**Background**

Panel builders and electricians need a combined residual-current and overcurrent breaker (1P+N RCBO) for final circuits in distribution boards. It protects people from earth leakage and the cable from overload and short circuit. It stays on for years, is thrown by hand now and then, and is tested monthly by the user. The supply has an earthed neutral. Volume: 300,000 a year.

**Goals**

- 230 V, 50 Hz, 63 A, 6 kA, to IEC 61009-1.
- Curve C: instant trip between 315 and 630 A.
- 30 mA type AC: hold at 15 mA, trip at 30 mA within 0.1 s.
- Open the phase even if the toggle is held on.
- Show the true state of the contacts, whatever the toggle does.
- Throw with one finger, at most 20 N; test button at most 8 N.
- Come off the rail with a screwdriver, at most 15 N.

**Constraints**

- Rail: 35 x 7.5 mm hat rail, EN 60715.
- Width: two 18 mm modules. Nose 45 mm long for a 46 mm cover window, front 61 mm above the rail face. Body beside the nose stays below 44 mm. Length at most 88 mm.
- Terminals: wires to 25 mm², screws tightened to 2 N·m, pin comb bars at 18 mm pitch.
- Auxiliary units reach in through a round 7.2 mm port in the phase side, 51 mm above the rail face and 13.8 mm from mid-length toward the load end. It must be closed when unused.
- Open contact gap at least 3 mm.
- Power loss at 63 A at most 12 W, as neighbours heat each other.
- Finger-safe to IP20.
- Air from -25 to +40 °C.

The designer's answer:

### Three faults, one latch

Three things must open the phase: slow heat, a short circuit and 30 mA of leakage. Each could have its own contact or latch, but 36 mm leaves no room for that. One contact pair with one latch serves all three, and each release only has to turn a common trip lever.

The leakage signal is the weak one. Through a 1,000-turn secondary, 30 mA gives 30 µA. Into 270 ohms that is 0.24 µW, or 24 nJ in 0.1 s. Freeing the latch takes up to 18 N·mm over 4.5 degrees, about 1.4 mJ. A solenoid fed straight from the sensor is therefore out. A relay with a stored spring could do it, but needs its own magnet and reset linkage. I take an amplifier that lets mains current into a trip coil. The price is that leakage protection stops if the incoming neutral breaks. The board must therefore get a functional earth lead as a second return, so that it still trips then. The lead's way out of the case has to be worked out, and a circuit that keeps the trip coil dead once the phase is open, even if other circuits' loads make the broken neutral live.

### Sharing 36 mm between phase and neutral

The sensing toroid must pass two 3 mm conductors with 0.15 mm of insulation, so its hole is 9.2 mm and its outside 17 mm. A partition on the centre line would leave it under 16 mm. The 1.5 mm partition therefore sits off centre: 14 mm of depth for the phase, 17.5 mm for neutral and leakage.

A switched neutral would isolate better. It needs a second arm, contact and arc path on the side that the toroid, board and trip coil already fill, and it adds loss. With an earthed neutral I run it straight through.

The case is a frame with the partition and two covers, all in PA6-GF30 V0 with 1.5 mm walls. At 300,000 a year these are injection mouldings, drafted along the width. Four tubular brass rivets close it. It cannot be serviced, only replaced.

### Closing past centre, opening under a held toggle

A toggle acting directly on the contact arm would hold the contacts shut against a fault. Instead a wire link runs from the toggle drum to a latch on the contact carrier. While the trip lever holds the latch, toggle, link and carrier form a four-bar linkage. When the latch goes, the link loses its abutment and the carrier opens whatever the finger does.

The toggle swings 76 degrees on a 5.8 mm crank and ends 18 degrees past dead centre, where crank and link stand 26 degrees out of line. The carrier swings 21 degrees, and the contact, 18.5 mm below the shaft, opens 4.4 mm.

The contact spring gives about 5.5 N/mm. It presses the arm with about 15 N at 8 mm, which is 6.5 N at the contacts. With the opening spring's 9 N at 7 mm, the link, 10.5 mm from the shaft, carries 18 to 20 N, depending on the pins' play. Its line passes 3 mm from the latch's post and the catch lies 7.3 mm from it, so the catch bears 19 x 3 / 7.3 = 8 N. At a friction of 0.2 to 0.3 it lets go at 12 to 18 N·mm.

Carrier, latch and trip lever are moulded in PBT-GF30 V0. It takes up little water, and the catch overlaps by only about 0.6 mm. They turn with or on 2 mm steel pins.

A red flag is pressed on the carrier's shaft, not linked to the toggle. It drops about 8 mm out of its window when the contacts open.

### Heat, short circuit and leakage

**Overload.** A 9 x 0.5 mm bimetal strip carries the phase current. It bends 0.018 mm per kelvin and frees the latch after 1.9 mm, so about 105 K above the room. A screw in the supply tongue bends the strip's mount to set each unit.

**Short circuit.** A series coil of 3 mm copper wire measures 13.2 mm across in the 14 mm room. Two and a half turns take 11.5 mm of the 12 mm between yoke and fixed contact; a third full turn would need 13.2 mm. A 3 N spring holds the plunger back, and I estimate pickup near 410 A. The striker turns the trip lever, then knocks the arm open.

**Leakage.** The same yoke, core, plunger and striker serve again, with a coil of about 90 ohms. On a trip it takes 230 / 90 = 2.6 A, which it can stand only briefly. The board is therefore fed from behind the contacts, so that opening cuts its supply.

### Putting out the arc

The arc runs down a horn on the fixed contact and a coppered steel runner into nine steel plates, held in two fibre cheeks. Ten short arcs at about 25 V make 250 V against a supply that peaks at 325 V. They curb the fault current but may not end it before its zero, so the 6 kA test has to show whether nine plates are enough. Gas leaves under the runner through a low slot, 2 x 11.5 mm, in the supply end, away from the operator.

### Copper that fits the room

At 63 A the 3 mm conductors run at 63 / 7.1 = 9 A/mm² and the 5.6 x 1.6 mm tongues at 7 A/mm². That is above bar practice. The paths are short and shed heat into the cables, but only a heat run can settle it.

### Wires, comb bars and rail

A screw pressing straight on the wire would cut its strands. Here an M5 screw stands on a copper tongue and draws a steel cage up, which squeezes the wire under the tongue. The cage opens 7 mm high and 7.6 mm wide, for a 25 mm² wire about 6.5 mm across. The 7.6 mm head sits under a 6.8 mm well, so the screw stays captive.

At the rail, a fixed hook takes one lip and a sprung acetal slider the other. Its spring gives 2.2 N/mm, so the slider holds with 4 N and needs 11 N at its full 3 mm of travel.

### How the pieces are made

Tongues, contact arm, fixed contact, bimetal, runner, yokes, cages and plates are stamped from strip. Screws, shafts, plungers and cores are cold headed. The link, pull rod and conductors are cut and bent from wire. Rivets, calibration screw and braid are bought.

### Order of assembly

1. Lay the pull rod and the carrier with its shaft in the frame.
2. Add the brazed thermal group, the magnetic group, the load terminal and the trip lever.
3. From the neutral side fit shutter, board, toroid with both conductors, and trip coil. Braze the phase loop's two laps, which stand 6 mm above the frame's rim.
4. Fit arc chute, latch, springs, toggle, link and slider, and close the phase cover.
5. Fit flag, the board's leads, test parts and neutral cover, set the rivets and turn in the port plug.
6. Calibrate and test every unit.

### Check against the brief

| Target | Verdict |
|---|---|
| 300,000 a year | Met by moulding, stamping, heading and wire forming |
| 63 A overload duty | To be tested |
| Instant trip 315 to 630 A | To be tested; estimate 410 A |
| 15 mA hold, 30 mA trip in 0.1 s | Missed when the incoming neutral is broken, until the earth lead's way out and its circuit are worked out; otherwise to be tested |
| 230 V, 6 kA, IEC 61009-1 | To be tested |
| Opens with toggle held | Met: the latch frees the link |
| True contact state | Met: flag on the carrier's shaft |
| Toggle, 20 N | Met: even 25 N in the link x 5.8 mm crank / 12 mm grip = 12 N, before friction |
| Test button, 8 N | Met up to the point where the test circuit closes, 1.6 mm down at about 4 N; the last 0.2 mm to the stop is stiffer and to be tested |
| Rail release, 15 N | Met: 11 N from the spring, before friction in the grooves |
| 35 mm rail | Met: 35.1 mm between hook and slider step |
| Width, nose, front | Met: 36, 45 and 61.1 mm |
| Below 44 mm beside the nose | Met: 39.5 mm at the screw wells |
| Length, 88 mm | Met: 80 mm from terminal lip to slider tail, 83 mm with the slider pulled |
| 25 mm² wires, 18 mm pitch | Met: the cage opens 7 x 7.6 mm for a 6.5 mm wire, and the screws stand 2 x 9 = 18 mm apart |
| 2 N·m | To be tested |
| Auxiliary port | Missed in part: the opening and its plug are there, but nothing behind it is made for an auxiliary to couple to. The carrier needs a coupling arm there, to be worked out from the auxiliaries' drawings; it has to pass in front of the toggle drum, and so be fitted after it |
| Gap, 3 mm | Met: 4.4 mm, about 4 mm with pin play |
| 12 W | To be tested; estimate 9 W |
| IP20 | Missed at an unwired terminal with the board's cover off: the tongue's tip lies 1.4 mm and the cage 3.4 mm behind a 9 mm wide opening. Out of reach with the cover on. The case must close in front of the tip and reach further out all round the mouths, within the 88 mm length; how far has to be tried with the test finger, and comb pins must still reach the cages, and a screwdriver the slider below |
| -25 to +40 °C | To be tested |
| Years on, monthly test | Not shown: how far the warm carrier, latch and bores creep under the springs, and what wipe that leaves, has to be worked out before an endurance test |

The tightest margin is the contact's wipe. I estimate 1.4 mm after the pins' play and 0.4 mm at the worst tolerances, so the moulded bores need watching in production.

The model that follows doesn't yet have the earth lead, the deeper mouths or the coupling arm. The first two guard against electric shock, so the breaker can't be released until they are in and tested. The arm holds it up too, unless you agree to start without auxiliary units.

design.py (build123d, millimetres) builds the pieces and their assembly, and ends with product, the parts list, where each made piece names the folder of its shop programs. Part 1 of 2:

FILE: design.py
from contextlib import contextmanager
from math import acos, atan2, cos, degrees, dist, hypot, radians, sin, tan

from build123d import *


# Points are (x, z) in the side view; angles run anticlockwise there. The phase pole lies at -y, the supply end at +x.
CUT = Mode.SUBTRACT
DRAFT, LOW_WALL = 0.5, 3  # walls up to LOW_WALL high take no draft

# Case
SIDE, NOSE, END, FOOT = 18, 22.5, 38.7, 36.8
TOP, SHOULDER, KNEE, ANKLE = 66.6, 43.3, 16.5, 10
WALL, RIB = 1.5, 1.2
INSIDE = SIDE - WALL
PHASE_FLOOR, NEUTRAL_FLOOR = -2.5, -1  # faces of the partition
PHASE_SEAM, NEUTRAL_SEAM, NOSE_SEAM = -10, 9, 12.5
RAIL_Z, RAIL_HALF, RAIL_SLOT, HOOK_X, RELIEF_X = 5.5, 17.7, 1.2, 15.9, -19.8  # 35 mm hat rail, EN 60715
LAP_IN, LAP_OUT, LAP_L = 0.6, 0.75, 3  # the frame's lip, to both sides of the phase cover's inner face
RIVETS = [(-18.8, 63), (18.8, 63), (-31.7, 12.2), (28.7, 10.3)]
RIVET_D, RIVET_WALL, RIVET_HEAD, RIVET_WELL, RIVET_SEAT, RIVET_TUBE = 4, 0.4, 5.2, 6, 16.2, 6.2
PANEL, PANEL_DEPTH = (-8.2, 16.2, 9, 59.6), 0.2
VENT, VENT_Y = (34, 38, 5, 7), (-3.5, -15)
DUCT_X, DUCT_H = -14.5, 2.6  # mouth and height of the gas duct to the vent
DUCT_ROOF = RAIL_Z + WALL + DUCT_H + RIB
WINDOW, WINDOW_Y = (-11.8, -9.6, 64, 68), 8
PORT, PORT_D, PLUG_D, PLUG_RIM, PLUG_LUG, PLUG_TURN = (-13.8, 56.5), 7.2, 8.5, 0.7, 2, -15

# Terminals: 18 mm pitch for pin comb bars, wires to 25 mm2
POLE, SCREW_X, WELL_D, WELL_BOSS, WELL_TOP = 9, 31.5, 6.8, 9.2, 45
LIP, LIP_HALF = (38, 39.5, 27.3, 33.8), 14.9
SILL, EAR_Z = 17.8, 30.7
MOUTHS = [(35, SILL, 27.3, 9), (35, 27.2, 29.9, 5.8), (36.45, 29.8, 30.8, 5.8), (38.2, 27.2, 30.8, 7), (36.45, EAR_Z, 32.7, 9)]  # from x, z, to z, width
POCKET_X, POCKET_END = 26.1, 35.45
TONGUE_Z, TONGUE_T, TONGUE_W, TONGUE_R, TIP_X, TIP_Z = 26.9, 1.6, 5.6, 1.3, 37.3, 32.5
EARS = (7.4, TIP_Z - EAR_Z - 0.05)  # the tip hangs on the shoulders of its mouth
TONGUE_TOP = TONGUE_Z + TONGUE_T
TAIL_X, TAIL_Z, LOAD_END, NEUTRAL_END = 22.8, 10.6, 16.5, 22  # inner ends of the tongues
LAP_END = -16  # the two laps that are brazed in the frame reach to here, 6 above its rim
LOAD_TAG = (-LAP_END - POLE - TONGUE_W / 2, 5)
CAGE_T, CAGE_R, CAGE_W, CAGE_L, CAGE_OPEN = 2, 1, 11.6, 7.6, 7
SCREW_D, SCREW_PITCH, SCREW_L, HEAD_D, HEAD_RIM, HEAD_H = 5, 0.8, 12, 7.6, 1.5, 2.5
THREAD_L, SCREW_TOP = SCREW_L - SCREW_PITCH, SCREW_L + HEAD_H
# Cross recess size 2 of ISO 4757 with a slot for a 1 x 5.5 blade; the wings have flat floors
RECESS_SPAN, RECESS_SLOT, RECESS_W, WING_DEPTH, RECESS_CORE, RECESS_DEPTH = 4.7, 5.8, 1.1, 1.9, (2.8, 2.3), 2.7

# Toggle
HUB, DRUM_R, DRUM_Y, CHEEK_TOP, CHEEK_R, CHEEK_Y = (-8.5, 62), 7.3, (-14.2, -4.8), 70.7, 7.8, (-16.5, -1.8)
OFF, THROW, LEVER_T, LEVER_R = 128, 76, 2.4, 11.4
GRIP_W, GRIP_SLOT, GRIP_BASE, GRIP_TIP, GRIP_RIBS, GRIP_RIB_H, GRIP_RIB_R = 15, 2.2, (8.9, 2.9), (13.7, 1), 7, 0.3, 0.2
GRIP_BAND, GRIP_DIMPLE, DRUM_LINE = 0.8, (12.7, 1.2), 55
SHAFT_D, RUN_D, ARM_BORE, PRESS_D, SHAFT_BOSS = 2, 2.2, 2.1, 1.98, 4.6
SHAFT_Y, TOGGLE_SHAFT_L, MAIN_SHAFT_L = -16.5, 18, 28
PEG, PEG_D, PEG_ANGLE, PEG_SPAN = 5.2, 2.4, 245, 45  # arched stop on the drum's back

# Switch mechanism, about the main shaft and as it stands when on
MID = -9.5  # plane of the contacts
AXLE, CRANK, CRANK_ON = (8, 49), 5.8, -26
LINK_PIN, LATCH_POST, LINK_D, LINK_Y, LINK_LEG, ROD_R = (1, 10.5), (2.4, 7.5), 1.2, -13.7, 4, 1.4
CARRIER_Y, ARM_T, LEVER_Y, HUB_END, POST_L = (-6.2, -8.3), 2, (-11, -12.8), -14.7, 10
# The link's 19 N pass 3 from the latch's post and the catch lies 7.3 from it: the catch bears 8 N and lets go at 12 to 18 N mm.
CATCH_R, CATCH, CATCH_GAP, LATCH_TIP, REST_R, REST, LATCH_EYE = 7.3, 137.5, 0.25, 144.5, 4.6, 155, 4
LATCH_PEG, LEVER_PEG, SPRING_PEG_D, PEG_END = (0.7, 4.6), (-8, -2), 1.6, -16.3
TRIP_BAR, TRIP_BAR_D, TRIP = (-5, -7), 3, 20
SPIGOT_D, SHUTTER_Y, SHUTTER_EYE, BAR_END, FLAG_Y = 2.4, (-0.8, 0.2), 4.5, 7.5, (13.2, 14.7)  # on the neutral side
CONTACT_Z, CONTACT_X, TIP_SIZE, TIP_T, NOSE_R, WIPE = 30.5, 2.2, 4, 1, 3, 3  # the nose's round and the play of the pins leave 1.4 of the wipe
ARM_EDGE, ARM_TAIL, PRESS_X = 3.6, (-2.5, 0.5), 8
OPENER_X, OPENER_END, OPENER_Y, OPENER_Z = 8.5, NOSE - WALL - LAP_IN, -4.35, 56.9

# Coil springs: wire, outside, active coils, free length, fitted length
CONTACT_SPRING = (0.6, 4.2, 5, 9.1, 7)
OPENING_SPRING = (0.45, 3.4, 10, 14.9, OPENER_END - OPENER_X)
MAGNET_SPRING = (0.3, 2.4, 12, 12, 8)  # 3 N: the release picks up at about 410 A, curve C
LEAKAGE_SPRING = (0.2, 2.4, 9, 12, 8)
SLIDER_SPRING = (0.45, 3.2, 9, 12.5, 10.5)

# Releases
COIL_Z, LEAK_Y, YOKE_X, YOKE_T, YOKE_W, YOKE_Z = 42, 6, (-17, -2), 1, 13.6, (-5.5, 8)
TUBE_D, TUBE_BORE, TUBE_END, TUBE_FLOOR, FLANGE_D, FLANGE_T = 6.9, 5.25, -20.8, 0.8, 11.2, 0.9
PLUNGER_D, PLUNGER_L, STROKE, STRIKER_D, STRIKER_L, STRIKER_GRIP, CORE_FLANGE = 5, 9, 3, 1.5, 15.2, 3, (6.6, 0.8)
PLUNGER_FACE = TUBE_END + TUBE_FLOOR + PLUNGER_L
WIRE, WIRE_COAT, WIRE_R, COIL_R, COIL_PITCH, COIL_TURNS = 3, 0.15, 4.5, 5.1, 3.4, 2.5
LOOP_X, LOOP_Y, LOOP_Z = (-7, -19), 6.9, TONGUE_TOP + WIRE / 2
TOROID, TOROID_HOLE, TOROID_D, TOROID_W, CASE_T, WINDING_T, CORE_COAT = (-13, 7.85, 27.7), 9.2, 17, 5.7, 0.7, 0.45, 0.1
# The bimetal bends 0.018 a kelvin, and frees the latch after 1.9, about 105 K above the room.
BIMETAL_T, BIMETAL_W, BIMETAL_X, BIMETAL_KNEES, BIMETAL_TOP = 0.5, 9, 21, (13.8, 16.8), 39.5
ADJUST_Z, ADJUST_D, ADJUST_L, ADJUST_HEAD, ADJUST_KEY = 19.4, 1.6, 3, (3, 1.6), 1.5
ROD_X, ROD_Y, ROD_Z, ROD_TRAVEL = (4.5, BIMETAL_X + LINK_D / 2 + 0.05), -3.2, 38, 2.8
ROD_GAP = 0.45  # the trip lever comes so much nearer to the rod while the link passes dead centre
TRIP_TAIL = (ROD_X[0] + LINK_D / 2 + ROD_GAP - AXLE[0], ROD_Z - 1.3 - AXLE[1])
FIXED_T, FIXED_W, FIXED_KNEE, HORN_Z, RUNNER_T, RUNNER_W, RUNNER_END = 1, 11.6, 34, 26.5, 0.8, 8, -13.4
RUNNER_Z = DUCT_ROOF + 0.05 + RUNNER_T / 2
CHUTE, PLATES, PLATE_T, PLATE_PITCH, PLATE_W, PLATE_TAB, CHEEK_T = (-11, 1, RUNNER_Z + 0.5, 25.9), 9, 0.8, 1.5, 12.4, 4, 0.6

# Test button, board and rail slider
BUTTON_X, BUTTON_Y, BUTTON_TOP, BUTTON_STROKE = (13.5, 16.1), (5.6, 12.4), 68.8, 1.8
BOARD_Y, BOARD_T, BOARD_PEGS = 1, 1, [(-5.3, 10.7), (17.8, 10.7), (16.5, 50)]
BOARD = [(-8, 8), (20.5, 8), (20.5, 58.5), (2, 58.5), (2, 51.8), (11.8, 51.8), (11.8, 37), (-0.4, 37), (-0.4, 24), (-8, 24)]
TEST_PINS, TEST_PIN_D, TEST_PIN_L, TEST_LEG_Y = [(5, 56), (12, 53.9), (18, 54.2)], 1.5, 10, 7.7  # post, rest, contact
SLIDER_Z, SLIDER_W, SLIDER_WINGS, SLIDER_TAIL, SLIDER_TRAVEL = (2.4, RAIL_Z - RAIL_SLOT), 9.8, 12.4, -40.4, 3
CATCH_X, WEDGE_SLOT = (-15.1, -17.4), (1.35, 0.9)  # the slider's wedge from tip to step: it bears on the rail's 1 mm lip
SPRING_ROOM = (-34.5, -22, 4, 8.2)


def polar(r, angle, about=(0, 0)):
    return about[0] + r * cos(radians(angle)), about[1] + r * sin(radians(angle))


def bearing(p, about=(0, 0)):
    return degrees(atan2(p[1] - about[1], p[0] - about[0]))


def turned(p, angle, about=(0, 0)):
    return polar(hypot(*p), bearing(p) + angle, about)


def xyz(p, y):
    return p[0], y, p[1]


def place(p, y=0, angle=0):
    return Pos(xyz(p, y)) * Rot(0, -angle, 0)


def elbow(pivot, arm, crank_pin):
    """The bearing of an arm whose end the link joins to the crank pin."""
    reach = dist(crank_pin, pivot)
    return bearing(crank_pin, pivot) % 360 - degrees(acos((reach**2 + arm**2 - LINK_L**2) / (2 * reach * arm)))


def carried(p):
    """Where a point of the carrier lies when the breaker is off."""
    return turned(p, OPEN, AXLE)


# The four-bar linkage gives the link's length, how far the carrier swings open, and how far the latch must swing for that with the toggle held on.
CRANK_PIN, CRANK_PIN_ON = polar(CRANK, CRANK_ON + THROW, HUB), polar(CRANK, CRANK_ON, HUB)
LINK_L = dist(CRANK_PIN_ON, turned(LINK_PIN, 0, AXLE))
OPEN = elbow(AXLE, hypot(*LINK_PIN), CRANK_PIN) - bearing(LINK_PIN)
LATCH_SWING = int(bearing(LINK_PIN, LATCH_POST) + OPEN - elbow(carried(LATCH_POST), dist(LINK_PIN, LATCH_POST), CRANK_PIN_ON))
BAR_R, BAR_SWING = hypot(*TRIP_BAR), OPEN + 8


@contextmanager
def layer(root, tip, mode=Mode.ADD, draft=None):
    """Extrudes the side view sketched inside it from y = root to y = tip, drafted toward the tip."""
    with BuildSketch(Plane.XZ.offset(-root), mode=Mode.PRIVATE) as view:
        yield
    if draft is None:
        draft = DRAFT if abs(tip - root) > LOW_WALL + 0.01 else 0
    solids = [Solid.extrude(f, (0, tip - root, 0)) for f in view.sketch.faces()]
    if draft:
        neutral = Plane((0, root, 0), z_dir=(0, tip - root, 0))
        solids = [s.draft(s.faces() - s.faces().filter_by(Plane.XZ), neutral, draft) for s in solids]
    add(solids, mode=mode)


def boxes(*spans, both_ends=False, mode=Mode.ADD):
    """Rectangles given as (x0, x1, z0, z1)."""
    for x0, x1, z0, z1 in spans:
        with Locations([(s * (x0 + x1) / 2, (z0 + z1) / 2) for s in ((1, -1) if both_ends else (1,))]):
            Rectangle(x1 - x0, z1 - z0, mode=mode)


def discs(d, *centres, mode=Mode.ADD):
    with Locations(list(centres)):
        Circle(d / 2, mode=mode)


def outline(*corners, mode=Mode.ADD):
    """A polygon; a third number rounds that corner."""
    face = Face(Wire.make_polygon([c[:2] for c in corners]))
    for x, z, r in (c for c in corners if len(c) > 2):
        face = face.fillet_2d(r, [face.vertices().sort_by_distance((x, z, 0))[0]])
    add(face if face.normal_at().Z > 0 else -face, mode=mode)


def arc_slot(about, r, start, end, width):
    SlotArc(Edge.make_three_point_arc(*[polar(r, a, about) for a in (start, (start + end) / 2, end)]), width)


def strip(path, t, w, r, plane=Plane.XZ):
    """Strip t x w, bent at inside radius r along a centre line."""
    with BuildPart() as bent:
        with BuildLine(plane) as line:
            FilletPolyline(path, radius=r + t / 2)
        with BuildSketch(Plane(line.line @ 0, x_dir=plane.z_dir, z_dir=line.line % 0)):
            Rectangle(w, t)
        sweep()
    return bent.part


def wire(d, edges):
    with BuildPart() as bent:
        path = Wire(edges)
        with BuildSketch(Plane(path @ 0, z_dir=path % 0)):
            Circle(d / 2)
        sweep(path=path)
    return bent.part


def bent_path(r, *corners):
    with BuildLine() as path:
        FilletPolyline(corners, radius=r)
    return path.wire().order_edges()


def staple_path(span, legs, r):
    """A wire U: its back runs along x from the origin, its legs along y."""
    return bent_path(r, (0, legs[0]), (0, 0), (span, 0), (span, legs[1]))


def round_part(profile):
    """Revolved about z from (r, z) corners."""
    with BuildPart() as part:
        with BuildSketch(Plane.XZ):
            outline(*profile)
        revolve(axis=Axis.Z)
    return part.part


# ---------------------------------------------------------------- case

def make_case_form():
    """The solid outside that frame and covers share."""
    with BuildPart() as case:
        for side in (-1, 1):
            with layer(PHASE_FLOOR, side * SIDE):
                outline((-FOOT, 0, 1.2), (RELIEF_X, 0, 1.5), (RELIEF_X, RAIL_Z), (RAIL_HALF, RAIL_Z), (RAIL_HALF, RAIL_Z - RAIL_SLOT),
                        (HOOK_X, 3.8), (HOOK_X, 0, 1.5), (FOOT, 0, 1.2), (FOOT, ANKLE), (END, KNEE), (END, SHOULDER, 1), (NOSE, SHOULDER),
                        (NOSE, TOP, 2.5), (-NOSE, TOP, 1.5), (-NOSE, SHOULDER), (-END, SHOULDER, 1), (-END, KNEE), (-FOOT, ANKLE))
            with layer(PHASE_FLOOR, side * LIP_HALF):  # lips over the wire mouths
                boxes(LIP, both_ends=True)
        for ys in ((DRUM_Y[0] - 0.2, CHEEK_Y[0]), (PHASE_FLOOR, DRUM_Y[1] + 0.2), (PHASE_FLOOR, CHEEK_Y[1])):  # toggle cheeks
            with layer(*ys):
                discs(2 * CHEEK_R, (HUB[0], CHEEK_TOP - CHEEK_R))
        for y, r in zip(CHEEK_Y, (1.2, 0.6)):
            rim = case.edges().filter_by(GeomType.CIRCLE).filter_by_position(Axis.Y, y - 0.01, y + 0.01).filter_by(lambda e: e.radius > 7)
            fillet(rim, r)
    return case.part


def well_bosses(play=0.0):
    with BuildSketch(Plane.XY.offset(SHOULDER - WALL - 0.5), mode=Mode.PRIVATE) as plan:
        with Locations((SCREW_X, 0), (-SCREW_X, 0)):
            SlotCenterToCenter(2 * POLE, WELL_BOSS + 2 * play, rotation=90)
    return extrude(plan.sketch, WELL_TOP - SHOULDER + WALL + 0.5, mode=Mode.PRIVATE)


def nose_step(mode):
    """On the nose the frame reaches further than at the ends."""
    with layer(NEUTRAL_SEAM, NOSE_SEAM, mode):
        boxes((-POCKET_X + 0.6, POCKET_X - 0.6, 40, 75))


def chamber(side, floor, seam, rim):
    """Hollows one side of a case piece and gives it the upper rivet tubes, and the pockets and mouths of two terminals."""
    foot, end, nose, shoulder = FOOT - WALL, END - WALL, NOSE - WALL, SHOULDER - WALL
    left = [(-foot, WALL), (RELIEF_X - WALL, WALL), (RELIEF_X - WALL, RAIL_Z + WALL)] if side > 0 else \
           [(-foot, ANKLE - 0.5), (RELIEF_X - 1, ANKLE - 0.5), (RELIEF_X - 1, RAIL_Z + WALL)]
    with layer(rim, floor, CUT):
        outline(*left, (RAIL_HALF + WALL, RAIL_Z + WALL), (RAIL_HALF + WALL, WALL), (foot, WALL), (foot, ANKLE + 0.3), (end, KNEE + 0.3),
                (end, shoulder), (nose, shoulder), (nose, TOP - WALL, 1), (-nose, TOP - WALL, 1), (-nose, shoulder), (-end, shoulder),
                (-end, KNEE + 0.3), (-foot, ANKLE + 0.3))
    toward = 1 if seam > floor else -1

    def pole(width):
        """The edge, on this piece's side, of something centred on the pole."""
        return side * POLE - toward * width / 2

    with layer(floor, seam):
        boxes((POCKET_X, POCKET_X + RIB, KNEE, shoulder + 0.5), (POCKET_X, end + 0.5, KNEE - 0.5, SILL - 0.1),
              (POCKET_END, end + 0.5, KNEE, LIP[3]), both_ends=True)
    with layer(floor, NOSE_SEAM if side > 0 else seam):
        discs(RIVET_TUBE, *RIVETS[:2])
        boxes((RIVETS[1][0], nose + 0.5, RIVETS[1][1] - 2, TOP - 1), both_ends=True)
    with layer(floor, pole(CAGE_W + 0.3)):  # rails that keep the cages from turning
        boxes((POCKET_X + 0.5, 28.8, KNEE + 0.2, shoulder + 0.5), (34.2, POCKET_END + 0.2, KNEE + 0.2, shoulder + 0.5), both_ends=True)
    for x, z0, z1, width in MOUTHS:
        with layer(seam, pole(width), CUT):
            boxes((x, END + 2, z0, z1), both_ends=True)
    with layer(seam, pole(TONGUE_W + 0.2), CUT):
        boxes((POCKET_X - 1, POCKET_X + RIB + 0.3, TONGUE_Z - 0.05, TONGUE_TOP + 0.05), both_ends=True)


def seam_lap(mode):
    """The frame's lip, or its rebate in the cover: it keeps arc gas in and makes the way from live metal to the outside over 6 long"""
    play, nose, shoulder, floor, step = 0.05 * (mode == CUT), NOSE - WALL, SHOULDER - WALL, RAIL_Z + WALL, RAIL_HALF + WALL
    with layer(PHASE_SEAM if play else PHASE_FLOOR, PHASE_SEAM - LAP_L - 2 * play, mode, draft=0 if play else DRAFT):
        boxes((nose - LAP_IN, nose + LAP_OUT, shoulder, RIVETS[1][1] - 3.5 + play),
              (nose - LAP_IN, POCKET_X - 0.6 + play, shoulder - LAP_IN, shoulder + LAP_OUT),
              (-0.5 - play, 15 + play, TOP - WALL - LAP_IN, TOP - WALL + LAP_OUT),
              (RELIEF_X - play, step, floor - LAP_OUT, floor + LAP_IN), (step - LAP_OUT, step + LAP_IN, 2 * WALL - play, floor + LAP_IN))


def phase_features(floor):
    """What frame and phase cover both have on the phase side."""
    toward = 1 if PHASE_SEAM > floor else -1
    frame = toward < 0
    with layer(floor, PHASE_SEAM):  # roof of the exhaust room, and the wall that parts the contacts' room from the vent
        x, z = CHUTE[0] - 0.1, CHUTE[3]
        outline((x, z - 0.3), (x, z + 1), (x - 1, z + 1), (x - 5, z - 3), (-POCKET_X - 0.5, z - 3), (-POCKET_X - 0.5, z - 3 - RIB), (x - 4.5, z - 3 - RIB),
                (x - 0.6, z - 0.3))
        boxes((RIVETS[3][0] - 0.75, RIVETS[3][0] + 0.75, RIVETS[3][1] + 2.5, KNEE))
    with layer(floor, PHASE_SEAM):  # shelf that screens the live yoke from the port
        boxes((-NOSE + 1, YOKE_X[1], COIL_Z + YOKE_Z[1] + 0.1, COIL_Z + YOKE_Z[1] + 0.1 + RIB))
    with layer(floor, floor + toward * 0.75):  # pocket of the arc chute
        boxes((CHUTE[0] - 1.3, CHUTE[1] + 1.3, DUCT_ROOF + toward * 0.05, CHUTE[3] + 1.3))
        boxes((CHUTE[0] - 0.1, CHUTE[1] + 0.1, CHUTE[2] - 0.05, CHUTE[3] + 0.1), mode=CUT)
    seam_lap(Mode.ADD if frame else CUT)
    with layer(PHASE_SEAM, VENT_Y[0 if frame else 1], CUT):
        boxes(VENT)
    with layer(PHASE_SEAM, DRUM_Y[frame] - toward * 0.2, CUT):
        discs(2 * DRUM_R + 0.5, HUB)
    with layer(PHASE_SEAM, -POLE - toward * (SLIDER_W / 2 + 0.2), CUT):  # slider's T-slot
        boxes((-FOOT - 1, RELIEF_X + 0.5, -1, SLIDER_Z[0] + 0.5), (SPRING_ROOM[1] - 1, RELIEF_X + 0.5, 0, RAIL_Z - 0.05))
    with layer(PHASE_SEAM, -POLE - toward * (SLIDER_WINGS / 2 + 0.2), CUT):
        boxes((-FOOT - 1, RELIEF_X + 0.5, SLIDER_Z[0] - 0.15, SLIDER_Z[1] + 0.15), SPRING_ROOM)


def yoke_seat(floor, tip):
    """Ribs round a release's yoke"""
    (x0, x1), z0, z1 = YOKE_X, COIL_Z + YOKE_Z[0] - 0.1, COIL_Z + YOKE_Z[1] + 0.1
    with layer(floor, tip):
        boxes((x0 + 3, x1 - 3, z1, z1 + RIB), (x0 - 1.3, x0 + 1, z0 - RIB, z0), (x0 - 1.3, x0 - 0.1, z0 - RIB, z0 + 2),
              (x1 - 0.9, x1 + 1.3, z0 - RIB, z0), (x1 + 0.1, x1 + 1.3, z0 - RIB, z0 + 2), (x1 + 0.1, x1 + 1.3, z1 - 3, z1 - 1))


def core_stop(floor, tip):
    """Backs a fixed core's flange against the plunger's blows"""
    x = YOKE_X[1] + CORE_FLANGE[1] + 0.05
    with layer(floor, tip):
        boxes((x, x + WALL, COIL_Z - 2, COIL_Z + 2))


def make_frame():
    with BuildPart() as frame:
        with layer(PHASE_SEAM, NEUTRAL_SEAM, draft=0):
            boxes((-45, 45, -5, 75))
        nose_step(Mode.ADD)
        add(make_case_form(), mode=Mode.INTERSECT)
        add(well_bosses())
        fillet(frame.faces().filter_by(Plane.XY).filter_by_position(Axis.Z, WELL_TOP, WELL_TOP).edges(), 0.3)
        chamber(-1, PHASE_FLOOR, PHASE_SEAM, -14)
        chamber(1, NEUTRAL_FLOOR, NEUTRAL_SEAM, 14)
        for floor, seam, side in ((PHASE_FLOOR, PHASE_SEAM, -1), (NEUTRAL_FLOOR, NEUTRAL_SEAM, 1)):
            with layer(floor, side * (RIVET_SEAT - RIB)):  # the lower rivets' tubes pass the seams and the live metal
                discs(RIVET_TUBE + 0.1, *RIVETS[2:])
            with layer(floor, seam):
                boxes((RIVETS[2][0] - 1.5, RIVETS[2][0] + 1.5, RIVETS[2][1] + 2, KNEE))
        for side in (-1, 1):  # arches that let the screw heads in under their wells
            with layer(side * 14, side * (POLE - HEAD_D / 2 - 0.2), CUT):
                for x in (SCREW_X, -SCREW_X):
                    z = TONGUE_TOP + SCREW_L + HEAD_RIM + 0.15
                    outline((x - 4, z - 1), (x + 4, z - 1), (x + 4, z), (x + 2.6, z + 1), (x - 2.6, z + 1), (x - 4, z))
        with Locations([(x, y, WELL_TOP) for x in (SCREW_X, -SCREW_X) for y in (POLE, -POLE)]):
            Hole(WELL_D / 2, WELL_TOP - SHOULDER + WALL)
        phase_features(PHASE_FLOOR)
        with layer(PHASE_SEAM, -POLE + 1, CUT):  # way for the key to the calibration screw
            boxes((POCKET_X - 1, POCKET_X + RIB + 0.3, ADJUST_Z - 1, ADJUST_Z + 1))
        with layer(PHASE_FLOOR, -POLE + 2):  # the slider's lug ends its pull here
            boxes((SPRING_ROOM[1] - 2 - SLIDER_TRAVEL - RIB, SPRING_ROOM[1] - 2 - SLIDER_TRAVEL, SLIDER_Z[1] + 0.3, SPRING_ROOM[3] + 0.5))

        # Seats on the phase side
        yoke_seat(PHASE_FLOOR, PHASE_SEAM)
        core_stop(PHASE_FLOOR, MID + STRIKER_D)
        with layer(PHASE_FLOOR, PHASE_SEAM):  # backs the fixed contact
            boxes((CONTACT_X - FIXED_T - 2, CONTACT_X - FIXED_T - 0.05, CONTACT_Z - TIP_SIZE / 2, CONTACT_Z + TIP_SIZE / 2))
        with layer(PHASE_FLOOR, CARRIER_Y[0] + 0.1):
            discs(5, AXLE)
        with layer(PHASE_FLOOR, PHASE_FLOOR - 2):  # track of the pull rod
            boxes((ROD_X[0] - LINK_D / 2 - RIB, ROD_X[1] + ROD_TRAVEL + LINK_D / 2 + RIB, ROD_Z - 1.8, ROD_Z + 1.8))
            boxes((ROD_X[0] - LINK_D / 2, ROD_X[1] + ROD_TRAVEL + LINK_D / 2, ROD_Z - 0.7, ROD_Z + 0.7), (0, AXLE[0] + 3, ROD_Z + 0.6, ROD_Z + 2), mode=CUT)
        with layer(PHASE_FLOOR, PHASE_FLOOR - 3):
            boxes(*[(14, NOSE - 1, OPENER_Z + dz, OPENER_Z + dz + RIB) for dz in (1.8, -1.8 - RIB)])
            boxes((OPENER_X - 3.5, OPENER_X - 1.5, OPENER_Z - 1.5, OPENER_Z + 1.5))  # the carrier's stop
        with layer(PHASE_FLOOR, DRUM_Y[1] - 0.2):
            discs(2, turned(TOGGLE_SPRING["rest"], 0, HUB))
        with layer(PHASE_FLOOR, -INSIDE + 0.1):  # the duct's roof spans the whole chamber, under the arc runner and over the seam
            x, z, (rivet_x, rivet_z) = RAIL_HALF + WALL, DUCT_ROOF, RIVETS[3]
            outline((DUCT_X, z), (x + 0.5, z), (rivet_x - 2.3, rivet_z - 1), (rivet_x - 2.3, rivet_z - 1 - RIB), (x + 0.3, z - RIB), (DUCT_X, z - RIB))
        with layer(-SIDE, -RIVET_SEAT + RIB, CUT):
            discs(RIVET_WELL + 2.2, RIVETS[3])
        with layer(PHASE_FLOOR, -7.5):  # holds the runner's end down
            boxes((DUCT_X, CHUTE[0] - 1.3, DUCT_ROOF - 0.5, RUNNER_Z + 0.5 + RIB))
        with layer(-7.5, MID + RUNNER_W / 2 + 0.1, CUT):
            boxes((RUNNER_END - 0.1, CHUTE[0], DUCT_ROOF, RUNNER_Z + 0.5))

        # Seats on the neutral side
        yoke_seat(NEUTRAL_FLOOR, NEUTRAL_SEAM)
        with layer(NEUTRAL_FLOOR, NEUTRAL_SEAM):
            x, _, z = TOROID
            w, r = TOROID_W / 2 + 0.1, TOROID_D / 2 + 0.1
            boxes((x - w - RIB, x + w + RIB, z - r - RIB, z + r - 0.5))
            boxes((x - w, x + w, z - r, z + r), (x - 5, x + 5, z - r + 2, z + r - 3), mode=CUT)
        with layer(NEUTRAL_FLOOR, BOARD_Y):
            discs(3.4, *BOARD_PEGS)
        with layer(BOARD_Y, BOARD_Y + BOARD_T):
            discs(1.8, *BOARD_PEGS)
        with layer(NEUTRAL_FLOOR, NOSE_SEAM):  # guide and stop of the test button
            boxes((BUTTON_X[0] - 1.7, BUTTON_X[0] - 0.15, 59.5, TOP - WALL - RIB - BUTTON_STROKE - 0.3),
                  (BUTTON_X[0] + 1.85, BUTTON_X[1] + 1, RIVETS[1][1] - 1, TOP - WALL + 0.3))
        with layer(NEUTRAL_FLOOR, NEUTRAL_FLOOR + LOW_WALL):
            discs(SHAFT_BOSS, HUB)
        with layer(NOSE_SEAM, BUTTON_Y[0] - 0.1, CUT):
            boxes((BUTTON_X[0] - 0.15, BUTTON_X[1] + 0.15, TOP - 0.2 - BUTTON_STROKE, TOP + 1))
        with layer(NOSE_SEAM, WINDOW_Y, CUT):
            boxes(WINDOW)

        with layer(PHASE_FLOOR, NEUTRAL_FLOOR, CUT):  # ways through the partition
            discs(WIRE + 2 * WIRE_COAT + 0.4, *[(x, LOOP_Z) for x in LOOP_X])
            arc_slot(AXLE, BAR_R, bearing(TRIP_BAR) - 2, bearing(TRIP_BAR) + BAR_SWING, TRIP_BAR_D + 0.4)
            slack = degrees(0.2 / PEG)
            arc_slot(HUB, PEG, PEG_ANGLE - THROW + slack, PEG_ANGLE + PEG_SPAN + 1, PEG_D + 0.4)  # slack at OFF lets the latch reset
        with layer(-SIDE, SIDE, CUT, draft=0):
            discs(RUN_D, HUB, AXLE)
        for side in (-1, 1):
            with layer(PHASE_FLOOR, side * SIDE, CUT, draft=-DRAFT):
                discs(RIVET_D + 0.1, *RIVETS)
        seal_hole()
    return frame.part


def seal_hole():
    with layer(-SIDE, 0, CUT, draft=0):
        discs(1.5, (HUB[0], CHEEK_TOP - 1.8))


def rivet_seats(side):
    with layer(side * INSIDE, side * (RIVET_SEAT - RIB)):
        discs(RIVET_WELL + 0.8, *RIVETS[:2])
        discs(RIVET_WELL + 2, *RIVETS[2:])
    with layer(side * (RIVET_SEAT - RIB), 0, CUT, draft=-DRAFT):  # room for the frame's tubes
        discs(RIVET_TUBE + 0.1, *RIVETS[2:])
    with layer(side * SIDE, side * RIVET_SEAT, CUT):
        discs(RIVET_WELL, *RIVETS)
    with layer(side * SIDE, 0, CUT, draft=0):
        discs(RIVET_D + 0.2, *RIVETS)


def make_phase_cover():
    with BuildPart() as cover:
        add(make_case_form())
        split(bisect_by=Plane.XZ.offset(-PHASE_SEAM), keep=Keep.TOP)
        chamber(-1, -INSIDE, PHASE_SEAM, PHASE_SEAM)
        add(well_bosses(0.05), mode=CUT)
        phase_features(-INSIDE)
        with layer(-INSIDE, HUB_END - 0.15):  # bearings of the shafts
            discs(SHAFT_BOSS, AXLE)
        with layer(-INSIDE, DRUM_Y[0] - 0.2):
            discs(SHAFT_BOSS, HUB)
            boxes((-3.5, 10, 59.2, 60.4))  # keeps the link in its holes
        with layer(-INSIDE, PEG_END + 0.9):  # keeps the trip spring's leg on its peg
            discs(11.4, AXLE)
            discs(11.4 - 2 * RIB, AXLE, mode=CUT)
        with layer(PHASE_SEAM, SHAFT_Y - 0.1, CUT, draft=0):
            discs(RUN_D, HUB, AXLE)
        rivet_seats(-1)
        seal_hole()
        with layer(-SIDE, -SIDE + PANEL_DEPTH, CUT):
            x0, x1, z0, z1 = PANEL
            outline((x0, z0, 2), (x1, z0, 2), (x1, z1, 4), (x0, z1, 2))
        with layer(-SIDE, -SIDE + PLUG_RIM, CUT):
            discs(PLUG_D + 0.2, PORT)
        with layer(-SIDE, -INSIDE, CUT):  # port with two notches for the plug's lugs
            with Locations(PORT):
                Circle(PORT_D / 2)
                Rectangle(PLUG_LUG + 0.4, PLUG_D - 0.1, rotation=PLUG_TURN)
    return cover.part


def make_neutral_cover():
    with BuildPart() as cover:
        add(make_case_form())
        split(bisect_by=Plane.XZ.offset(-NEUTRAL_SEAM), keep=Keep.BOTTOM)
        chamber(1, INSIDE, NEUTRAL_SEAM, NEUTRAL_SEAM)
        nose_step(CUT)
        add(well_bosses(0.05), mode=CUT)
        with layer(INSIDE, LEAK_Y + YOKE_W / 2 + 0.1):
            boxes((YOKE_X[0] - 0.1, YOKE_X[0] + 1.1, COIL_Z - 4, COIL_Z + 7), (YOKE_X[1] - 1.1, YOKE_X[1] + 1, COIL_Z - 4, COIL_Z + 4))
        core_stop(INSIDE, LEAK_Y + STRIKER_D)
        with layer(INSIDE, BOARD_Y + BOARD_T + 0.05):
            discs(3, *BOARD_PEGS)
        with layer(INSIDE, TEST_LEG_Y + 0.5):  # steadies the test spring's post and keeps the coil down on it
            discs(3.8, TEST_PINS[0])
        with layer(TEST_LEG_Y, BOARD_Y + TEST_PIN_L, CUT, draft=0):
            discs(TEST_PIN_D + 0.3, TEST_PINS[0])
        rivet_seats(1)
    return cover.part


def make_rivet():
    """Tubular rivet, DIN 7340, as set."""
    r, head, t = RIVET_D / 2, RIVET_HEAD / 2, RIVET_WALL
    half = [(r, RIVET_SEAT), (head, RIVET_SEAT), (head, RIVET_SEAT + t, 0.2), (r - t, RIVET_SEAT + t, 0.5)]
    return round_part(half + [(x, -z, *round_) for x, z, *round_ in reversed(half)])


def make_port_plug():
    with BuildPart() as plug:
        with layer(0, PLUG_RIM):
            Circle(PLUG_D / 2)
        with layer(PLUG_RIM, WALL + 0.9):  # the stem is free; two ribs grip the port until a quarter turn brings them into its notches
            Circle(PORT_D / 2 + 0.045)
            Rectangle(PLUG_D, PLUG_LUG, mode=Mode.INTERSECT)
            Circle(PORT_D / 2 - 0.1)
        with layer(WALL, WALL + 0.9):  # bayonet lugs
            Rectangle(PLUG_D - 0.4, PLUG_LUG)
        with layer(0, WALL, CUT):  # finger bar between two pockets
            RectangleRounded(4.8, 4.6, 1.7)
            Rectangle(6, 1.1, mode=CUT)
    return plug.part


def make_slider():
    """Pulled by its tail, or pushed back by the rail's edge as the breaker is lifted off its hook."""
    z0, z1 = SLIDER_Z
    lug, (tip, step) = SPRING_ROOM[1], CATCH_X
    with BuildPart() as slider:
        for side in (-1, 1):
            with layer(0, side * SLIDER_W / 2):  # catch with its ramp; wedge, spring lug and tail for a screwdriver
                outline((step, RAIL_Z - 0.2), (step, RAIL_Z - WEDGE_SLOT[1]), (tip, RAIL_Z - WEDGE_SLOT[0]), (tip, z1 - 0.6), (-17.9, 0.5), (-18.9, 0.5), (-18.9, z0),
                        (SLIDER_TAIL, z0, 0.5), (SLIDER_TAIL, 6.3, 0.5), (SLIDER_TAIL + RIB, 6.3, 0.5), (SLIDER_TAIL + RIB, z1), (lug - 2, z1), (lug - 2, 7.9),
                        (lug, 7.9), (lug, RAIL_Z - 0.2))
            with layer(0, side * SLIDER_WINGS / 2):
                boxes((-FOOT + 2.5, RELIEF_X - 0.5, z0, z1))
        with Locations(Pos(lug - 1.9, 0, z1 + 1.7) * Rot(0, -90, 0)):
            Cone(1.05, 0.9, 2.5, align=(Align.CENTER, Align.CENTER, Align.MIN))
    return slider.part


# ---------------------------------------------------------------- terminals, about the screw's axis on the tongue's top

def tongue_path(inner, tail=None):
    z, tip = -TONGUE_T / 2, TIP_X - SCREW_X
    path = [(tip, TIP_Z - TONGUE_TOP), (tip, z), (inner - SCREW_X, z)]
    return path + [(inner - SCREW_X, tail - TONGUE_TOP)] if tail else path


SUPPLY_TONGUE = (tongue_path(TAIL_X + TONGUE_T / 2, TAIL_Z), TONGUE_T, TONGUE_W, TONGUE_R)
LOAD_TONGUE = (tongue_path(LOAD_END), TONGUE_T, TONGUE_W, TONGUE_R)
NEUTRAL_TONGUE = (tongue_path(NEUTRAL_END), TONGUE_T, TONGUE_W, TONGUE_R)
CAGE_Y, CAGE_FLOOR = (CAGE_W - CAGE_T) / 2, -TONGUE_T - CAGE_OPEN - CAGE_T / 2
CAGE = ([(SCREW_D / 2 + 0.55, CAGE_T / 2), (-CAGE_Y, CAGE_T / 2), (-CAGE_Y, CAGE_FLOOR), (CAGE_Y, CAGE_FLOOR), (CAGE_Y, 1.5 * CAGE_T + 0.05),
         (-CAGE_Y, 1.5 * CAGE_T + 0.05)], CAGE_T, CAGE_L, CAGE_R)
SCREW_HEAD = [(SCREW_D / 2, SCREW_L), (HEAD_D / 2, SCREW_L), (HEAD_D / 2, SCREW_L + HEAD_RIM), (2.5, SCREW_TOP),
              (RECESS_CORE[0] / 2, SCREW_TOP), (RECESS_CORE[1] / 2, SCREW_TOP - RECESS_DEPTH), (0, SCREW_TOP - RECESS_DEPTH - 0.6)]
CROSS = [turned(p, 90 * k) for k, span in enumerate((RECESS_SLOT, RECESS_SPAN) * 2) for p in
         ((span / 2, -RECESS_W / 2), (span / 2, RECESS_W / 2), (RECESS_W / 2, RECESS_W / 2))]


def make_tongue(sizes):
    with BuildPart() as tongue:
        add(strip(*sizes))
        with Locations((TIP_X - SCREW_X, 0, TIP_Z - TONGUE_TOP - EARS[1] / 2)):
            Box(TONGUE_T, *EARS)
    return tongue.part


def make_supply_tongue():
    """Backed out against the pocket's wall, the calibration screw bends the tail for good and swings the bimetal toward tripping; it is then eased."""
    with BuildPart() as tongue:
        add(make_tongue(SUPPLY_TONGUE))
        with Locations(Pos(TAIL_X - SCREW_X, 0, ADJUST_Z - TONGUE_TOP) * Rot(0, 90, 0)):
            Cylinder(ADJUST_D / 2, 3 * TONGUE_T, mode=CUT)  # M1.6 for the calibration screw
    return tongue.part


def make_load_tongue():
    with BuildPart() as tongue:
        add(make_tongue(LOAD_TONGUE))
        with Locations((LOAD_END - SCREW_X, TONGUE_W / 2, -TONGUE_T)):  # tag for the phase loop
            Box(*reversed(LOAD_TAG), TONGUE_T, align=Align.MIN)
    return tongue.part


def make_neutral_tongue():
    return make_tongue(NEUTRAL_TONGUE)


def make_cage():
    with BuildPart() as cage:
        add(strip(*CAGE, Plane.YZ))
        Cylinder(SCREW_D / 2, 5 * CAGE_T, mode=CUT)  # M5 through both laps
    return cage.part


def make_terminal_screw():
    with BuildPart() as screw:
        add(round_part([(0, 0), (SCREW_D / 2 - 0.5, 0), (SCREW_D / 2, 0.5), *SCREW_HEAD]))
        with BuildSketch(Plane.XY.offset(SCREW_TOP)):
            outline(*CROSS)
        extrude(amount=-WING_DEPTH, mode=CUT)
    return screw.part


# ---------------------------------------------------------------- toggle and switch mechanism

def make_toggle():
    """Drum, arm and ribbed grip are one moulding"""
    front, back = DRUM_Y
    crank = polar(CRANK, CRANK_ON + THROW)
    flank, steps = bearing(GRIP_TIP, GRIP_BASE), 2 * GRIP_RIBS
    ribs = [(*turned((k * dist(GRIP_BASE, GRIP_TIP) / steps, k % 2 * GRIP_RIB_H), flank, GRIP_BASE), GRIP_RIB_R) for k in range(1, steps + 1)]
    grip = [(LEVER_R, GRIP_SLOT / 2), (GRIP_BASE[0], GRIP_SLOT / 2), GRIP_BASE, *ribs, (GRIP_TIP[0] + 0.6, 0.8, 0.3)]
    grip += [(r, -w, *round_) for r, w, *round_ in reversed(grip)]
    with BuildPart() as toggle:
        for side in (-1, 1):
            with layer(MID, MID + side * GRIP_W / 2):
                outline(*[(*turned(p[:2], OFF), *p[2:]) for p in grip])
            with layer(MID, MID + side * GRIP_BAND / 2):  # plain band across the ribs
                flanks = [turned((along, GRIP_RIB_H - 0.05), flank, GRIP_BASE) for along in (0.2, dist(GRIP_BASE, GRIP_TIP) - 0.2)]
                outline(*[turned(p, OFF) for p in flanks + [(r, -w) for r, w in reversed(flanks)]])
            with layer(MID + side * GRIP_W / 2, MID + side * (GRIP_W / 2 - 0.2), CUT):
                discs(GRIP_DIMPLE[1], polar(GRIP_DIMPLE[0], OFF))
        for y in DRUM_Y:
            with layer(MID, y):
                Circle(DRUM_R)
                discs(0.4, polar(DRUM_R - 0.1, DRUM_LINE))  # line across the drum
                outline(*[turned(p, OFF) for p in ((6, -2), (8.6, -LEVER_T / 2), (LEVER_R + 0.3, -LEVER_T / 2), (LEVER_R + 0.3, LEVER_T / 2),
                                                   (8.6, LEVER_T / 2), (6, 2))])
            with layer(y, MID + (0.9 if y == back else -0.9), CUT):  # cored from both sides
                for start, end in ((105, PEG_ANGLE - 42), (PEG_ANGLE + PEG_SPAN + 42, 365)) if y == back else ((105, 365),):
                    arc_slot((0, 0), 4.1, start, end, 3.4)
                arc_slot((0, 0), 3.2, PEG_ANGLE - 42, PEG_ANGLE + PEG_SPAN + 42, 1.2)
        with layer(front, LINK_Y + LINK_D / 2 + 0.2, CUT):  # room for the link
            outline(polar(4, 68), polar(9, 64), polar(11, 30), polar(9, -3), polar(4, -3), polar(3.6, 30))
        with layer(back, PHASE_FLOOR - 0.1):
            Circle(2)
        with layer(back, NEUTRAL_FLOOR - 0.2, draft=0):
            arc_slot((0, 0), PEG, PEG_ANGLE, PEG_ANGLE + PEG_SPAN, PEG_D)
        with layer(front, 0, CUT, draft=0):
            discs(PRESS_D, (0, 0))
        with layer(front, MID + 0.5, CUT, draft=0):
            discs(LINK_D + 0.15, crank)
        with layer(front, LINK_Y + ROD_R + 0.3, CUT):  # relief for the link's bend
            discs(2.1, crank)
    return toggle.part


def make_flag():
    """Turns with the carrier: its vane fills the window until the contacts have parted, and is out of sight when they are open"""
    x0, x1, z = WINDOW[0] - 0.5 - AXLE[0], WINDOW[1] + 1.7 - AXLE[0], TOP - WALL - 1 - AXLE[1]
    vane = (x0, x1, z - RIB, z)
    with BuildPart() as flag:
        with layer(*FLAG_Y):
            SlotCenterPoint(((x0 + 1.2) / 2, (z - 1.2) / 2), (0, 0), 2.2)
            boxes(vane)
            Circle(SHAFT_BOSS / 2)
        with layer(FLAG_Y[0], WINDOW_Y - 0.3):
            boxes(vane)
        with layer(FLAG_Y[0], BAR_END + 0.2):
            Circle(SHAFT_BOSS / 2)
        with layer(BAR_END, SHAFT_Y + MAIN_SHAFT_L + 0.2, CUT, draft=0):
            Circle(PRESS_D / 2)
    return flag.part


def make_toggle_shaft():
    """Knurled under the toggle"""
    return make_pin(SHAFT_D, TOGGLE_SHAFT_L)


def make_main_shaft():
    """Knurled under carrier and flag; it turns in phase cover and partition"""
    return make_pin(SHAFT_D, MAIN_SHAFT_L)


def make_latch_post():
    """Knurled in the carrier"""
    return make_pin(SHAFT_D, POST_L)


LINK = (LINK_L, (LINK_LEG, LINK_LEG), ROD_R)


def make_link():
    return wire(LINK_D, staple_path(*LINK))


def make_carrier():
    back, front = CARRIER_Y
    seat = ARM_TAIL[1] + CONTACT_SPRING[4]
    half = CONTACT_SPRING[1] / 2 + 0.1
    trip_stop = turned(TRIP_BAR, TRIP)[0] + TRIP_BAR_D / 2
    with BuildPart() as carrier:
        with layer(back, front):
            outline((trip_stop, -9.2, 0.5), (1.5, -9.2, 0.5), (3, -4.5), (11.4, -4.5, 1), (11.4, seat, 0.5), (9.6, seat + 1.6), (4, 10.4, 1), (-1, 10, 1),
                    (-4.6, 3.5, 1), (-4.6, 0, 1), (trip_stop, -4))
        with layer(front, LEVER_Y[0] + 0.1):
            discs(4.4, LATCH_POST)
            boxes((PRESS_X - 1.5, PRESS_X + 1.5, -4.2, ARM_TAIL[0]))  # the arm rests here when open
        with layer(front, LEVER_Y[0] + 0.1):  # seat of the contact spring
            outline((PRESS_X - half, seat), (PRESS_X + half, seat), (PRESS_X + half, seat + 0.6), (9.4, seat + 1.3), (PRESS_X - half, seat + 1.3))
        with layer(front, MID + half, CUT):
            boxes((PRESS_X - half, PRESS_X + half, ARM_TAIL[1] - 0.2, seat))
        with layer(front, LEVER_Y[1]):  # rest of latch and trip lever
            outline(polar(3.3, REST - 40), *[polar(REST_R, REST - a) for a in (40, 27, 13, 0)], polar(3.3, REST), polar(3.3, REST - 20))
        with layer(back, back + 3):  # cup of the opening spring, square to it when open
            cup = ((-1.5, -2.7), (1.3, -2.7), (1.3, -1.9), (0, -1.8), (0, 1.8), (1.2, 2.4), (0.9, 3.1), (-1.5, 2.2))
            outline(*[turned((OPENER_X - AXLE[0] + x, OPENER_Z - AXLE[1] + z), -OPEN) for x, z in cup])
        with layer(back, back - POST_L, CUT, draft=0):
            discs(PRESS_D, LATCH_POST, (0, 0))
    return carrier.part


def make_latch():
    with BuildPart() as latch:
        with layer(*LEVER_Y):
            outline(polar(REST_R - 0.8, 70), polar(REST_R - 0.8, 98), polar(REST_R + 0.02, 110), polar(REST_R + 0.02, REST - 35), polar(REST_R + 0.02, REST - 25),
                    polar(REST_R + 0.4, CATCH), polar(CATCH_R - CATCH_GAP, LATCH_TIP), polar(CATCH_R - CATCH_GAP, CATCH - 4),
                    polar(LATCH_EYE / 2 - 0.1, 160, LINK_PIN), LATCH_POST)
            discs(4.4, LATCH_POST)
            discs(LATCH_EYE, LINK_PIN)
            discs(RUN_D, LATCH_POST, mode=CUT)
            discs(LINK_D + 0.15, LINK_PIN, mode=CUT)
        with layer(LEVER_Y[1], LINK_Y + ROD_R + 0.3, CUT):  # relief for the link's bend
            discs(2, LINK_PIN)
        with layer(LEVER_Y[1], LEVER_Y[1] - RIB):
            discs(SPRING_PEG_D, LATCH_PEG)
    return latch.part


def spigot(d):
    """The trip bar's end; its flat keys the shutter."""
    x, z = TRIP_BAR
    discs(d, TRIP_BAR)
    boxes((x + d / 2 - 0.4, x + d, z - d, z + d), mode=CUT)


def make_trip_lever():
    """Both strikers hit its bar, which frees the latch and then knocks the contact arm open."""
    tail, foot = TRIP_TAIL
    with BuildPart() as lever:
        with layer(*LEVER_Y):
            outline(polar(2, REST), polar(CATCH_R + 0.05, REST), polar(CATCH_R + 0.02, LATCH_TIP + 2), polar(CATCH_R, CATCH), polar(8.8, CATCH),
                    polar(9.3, 155), polar(9.3, 197), polar(1.8, 210, TRIP_BAR), (TRIP_BAR[0] - 0.4, TRIP_BAR[1] - 1.6), (tail, TRIP_BAR[1] - 1.6),
                    (tail, foot, 0.5), (tail + 2, foot, 0.5), (0, -2))
            Circle(2.8)
        with layer(LEVER_Y[0], SHUTTER_Y[0]):
            discs(TRIP_BAR_D, TRIP_BAR)
        with layer(SHUTTER_Y[0], BAR_END, draft=0):
            spigot(SPIGOT_D)
        with layer(MID - ARM_T / 2 - 0.1, HUB_END, draft=0):
            Circle(1.95)
        with layer(LEVER_Y[1], PEG_END, draft=0):
            discs(SPRING_PEG_D, LEVER_PEG)
        with layer(MID, HUB_END, CUT, draft=0):
            Circle(RUN_D / 2)
    return lever.part


def make_shutter():
    """Pressed on the trip bar as its second bearing, beside the leakage striker; it covers the bar's slot and keeps arc gas off the board."""
    bar = bearing(TRIP_BAR)
    with BuildPart() as shutter:
        with layer(*SHUTTER_Y):
            arc_slot((0, 0), BAR_R, bar - OPEN, bar + BAR_SWING, SHAFT_BOSS)
            outline((0, 0), polar(BAR_R, bar - OPEN), polar(BAR_R, bar + BAR_SWING))
            Circle(SHAFT_BOSS / 2)
        with layer(SHUTTER_Y[1], SHUTTER_EYE):
            discs(SHAFT_BOSS, TRIP_BAR)
            SlotCenterPoint(polar(BAR_R / 2, bar), TRIP_BAR, RIB)
        with layer(SHUTTER_Y[1], BAR_END):
            Circle(SHAFT_BOSS / 2)
        with layer(SHUTTER_Y[0], BAR_END, CUT, draft=0):
            Circle(RUN_D / 2)
            spigot(SPIGOT_D - 0.06)
    return shutter.part


ARM_NOSE = (CONTACT_X + TIP_T - WIPE + NOSE_R - AXLE[0], CONTACT_Z - AXLE[1])
ARM = [(-3.2, 3, 3), (-2.5, -8.6, 1), (-0.6, -10.7, 1), (ARM_NOSE[0] - NOSE_R, ARM_NOSE[1] + 0.8, 2.9),
       (ARM_NOSE[0] - 1.7, -22, 1.5), (ARM_NOSE[0] + 2.2, -21, 2), (ARM_EDGE, -11, 4), (ARM_EDGE, ARM_TAIL[0], 1), (10.5, ARM_TAIL[0], 1), (10.5, ARM_TAIL[1], 0.3), (PRESS_X + 1, ARM_TAIL[1]),
       (PRESS_X + 1, 2.3, 0.5), (PRESS_X - 1, 2.3, 0.5), (PRESS_X - 1, ARM_TAIL[1]), (3.4, ARM_TAIL[1], 0.5), (2, 3, 1.5)]

def make_contact_arm():
    with BuildPart() as arm:
        with layer(ARM_T / 2, -ARM_T / 2):
            outline(*ARM)
            discs(ARM_BORE, (0, 0), mode=CUT)
    return arm.part


def make_coil_spring(sizes):
    d, outer, _, _, fitted = sizes
    return round_part([(outer / 2 - d, 0), (outer / 2, 0), (outer / 2, fitted), (outer / 2 - d, fitted)])


# Torsion springs: the first leg presses its peg anticlockwise, the second its rest clockwise
TOGGLE_SPRING = dict(d=0.4, r=2.4, coils=3, peg=polar(PEG, PEG_ANGLE), peg_d=PEG_D, rest=polar(9, -25), rest_d=2, over=1, free=35)
TRIP_SPRING = dict(d=0.3, r=1.5, coils=5, peg=(LATCH_PEG[0] - LATCH_POST[0], LATCH_PEG[1] - LATCH_POST[1]), peg_d=SPRING_PEG_D,
                   rest=(LEVER_PEG[0] - LATCH_POST[0], LEVER_PEG[1] - LATCH_POST[1]), rest_d=SPRING_PEG_D, over=1, free=75)  # resets latch and lever
BUTTON_FOOT = (BUTTON_X[0] + 0.85, TEST_PINS[0][1] + 2.7)
TEST_SPRING = dict(d=0.7, r=1.5, coils=6, peg=(BUTTON_FOOT[0] - TEST_PINS[0][0], BUTTON_FOOT[1] - TEST_PINS[0][1]), peg_d=1.7,
                   rest=(TEST_PINS[1][0] - TEST_PINS[0][0], TEST_PINS[1][1] - TEST_PINS[0][1]), rest_d=TEST_PIN_D, over=5, free=46)  # 3 N at rest


def torsion_path(d, r, coils, peg, peg_d, rest, rest_d, over, free):
    """First leg, coil and second leg; the coil rises toward -y."""
    lean = [degrees(acos((r + d / 2 + size / 2) / hypot(*p))) for p, size in ((peg, peg_d), (rest, rest_d))]
    start, end = bearing(peg) + lean[0], bearing(rest) - lean[1]
    turns, pitch = coils + (end - start) % 360 / 360, d + 0.05
    coil = Edge.make_helix(pitch, pitch * turns, r).rotate(Axis.Z, start)
    legs = hypot(*peg) * sin(radians(lean[0])) + over, hypot(*rest) * sin(radians(lean[1])) + 2
    edges = Edge.make_line(coil @ 0 + polar(legs[0], start - 90), coil @ 0), coil, Edge.make_line(coil @ 1, coil @ 1 + polar(legs[1], end + 90))
    return [e.rotate(Axis.X, 90) for e in edges]


def make_torsion_spring(sizes):
    return wire(sizes["d"], torsion_path(**sizes))


# ---------------------------------------------------------------- releases, about the coil's axis

YOKE = ([(YOKE_X[0] + YOKE_T / 2, YOKE_Z[0]), (YOKE_X[0] + YOKE_T / 2, YOKE_Z[1] - YOKE_T / 2),
         (YOKE_X[1] - YOKE_T / 2, YOKE_Z[1] - YOKE_T / 2), (YOKE_X[1] - YOKE_T / 2, YOKE_Z[0])], YOKE_T, YOKE_W, YOKE_T)
TUBE_MOUTH = YOKE_X[1] - YOKE_T
ALONG_X = Rot(0, 90, 0)
CORE_FACE, CORE_END, CORE_CUP, YOKE_HOLE = PLUNGER_FACE + STROKE, YOKE_X[1] + CORE_FLANGE[1], MAGNET_SPRING[1] / 2 + 0.15, TUBE_BORE + 0.15
CORE_D, CORE_SEAT = TUBE_BORE - 0.1, YOKE_HOLE + 0.02  # knurled
CORE = [(CORE_CUP, CORE_FACE), (CORE_D / 2, CORE_FACE), (CORE_D / 2, TUBE_MOUTH), (CORE_SEAT / 2, TUBE_MOUTH), (CORE_SEAT / 2, YOKE_X[1]),
        (CORE_FLANGE[0] / 2, YOKE_X[1]), (CORE_FLANGE[0] / 2, CORE_END), (0.85, CORE_END), (0.85, PLUNGER_FACE + MAGNET_SPRING[4]),
        (CORE_CUP, PLUNGER_FACE + MAGNET_SPRING[4])]
PLUNGER = [(0, -PLUNGER_L), (PLUNGER_D / 2 - 0.3, -PLUNGER_L), (PLUNGER_D / 2, 0.3 - PLUNGER_L), (PLUNGER_D / 2, 0), (STRIKER_D / 2, 0),
           (STRIKER_D / 2, -STRIKER_GRIP), (0, -STRIKER_GRIP)]


def make_yoke():
    with BuildPart() as yoke:
        add(strip(*YOKE))
        with BuildSketch(Plane.YZ.offset(YOKE_X[0])):  # fork for the tube
            with Locations((0, -5)):
                SlotCenterToCenter(10, TUBE_D + 0.1, rotation=90)
        extrude(amount=YOKE_T, mode=CUT)
        with BuildSketch(Plane.YZ.offset(TUBE_MOUTH)):
            Circle(YOKE_HOLE / 2)
        extrude(amount=YOKE_T, mode=CUT)
    return yoke.part
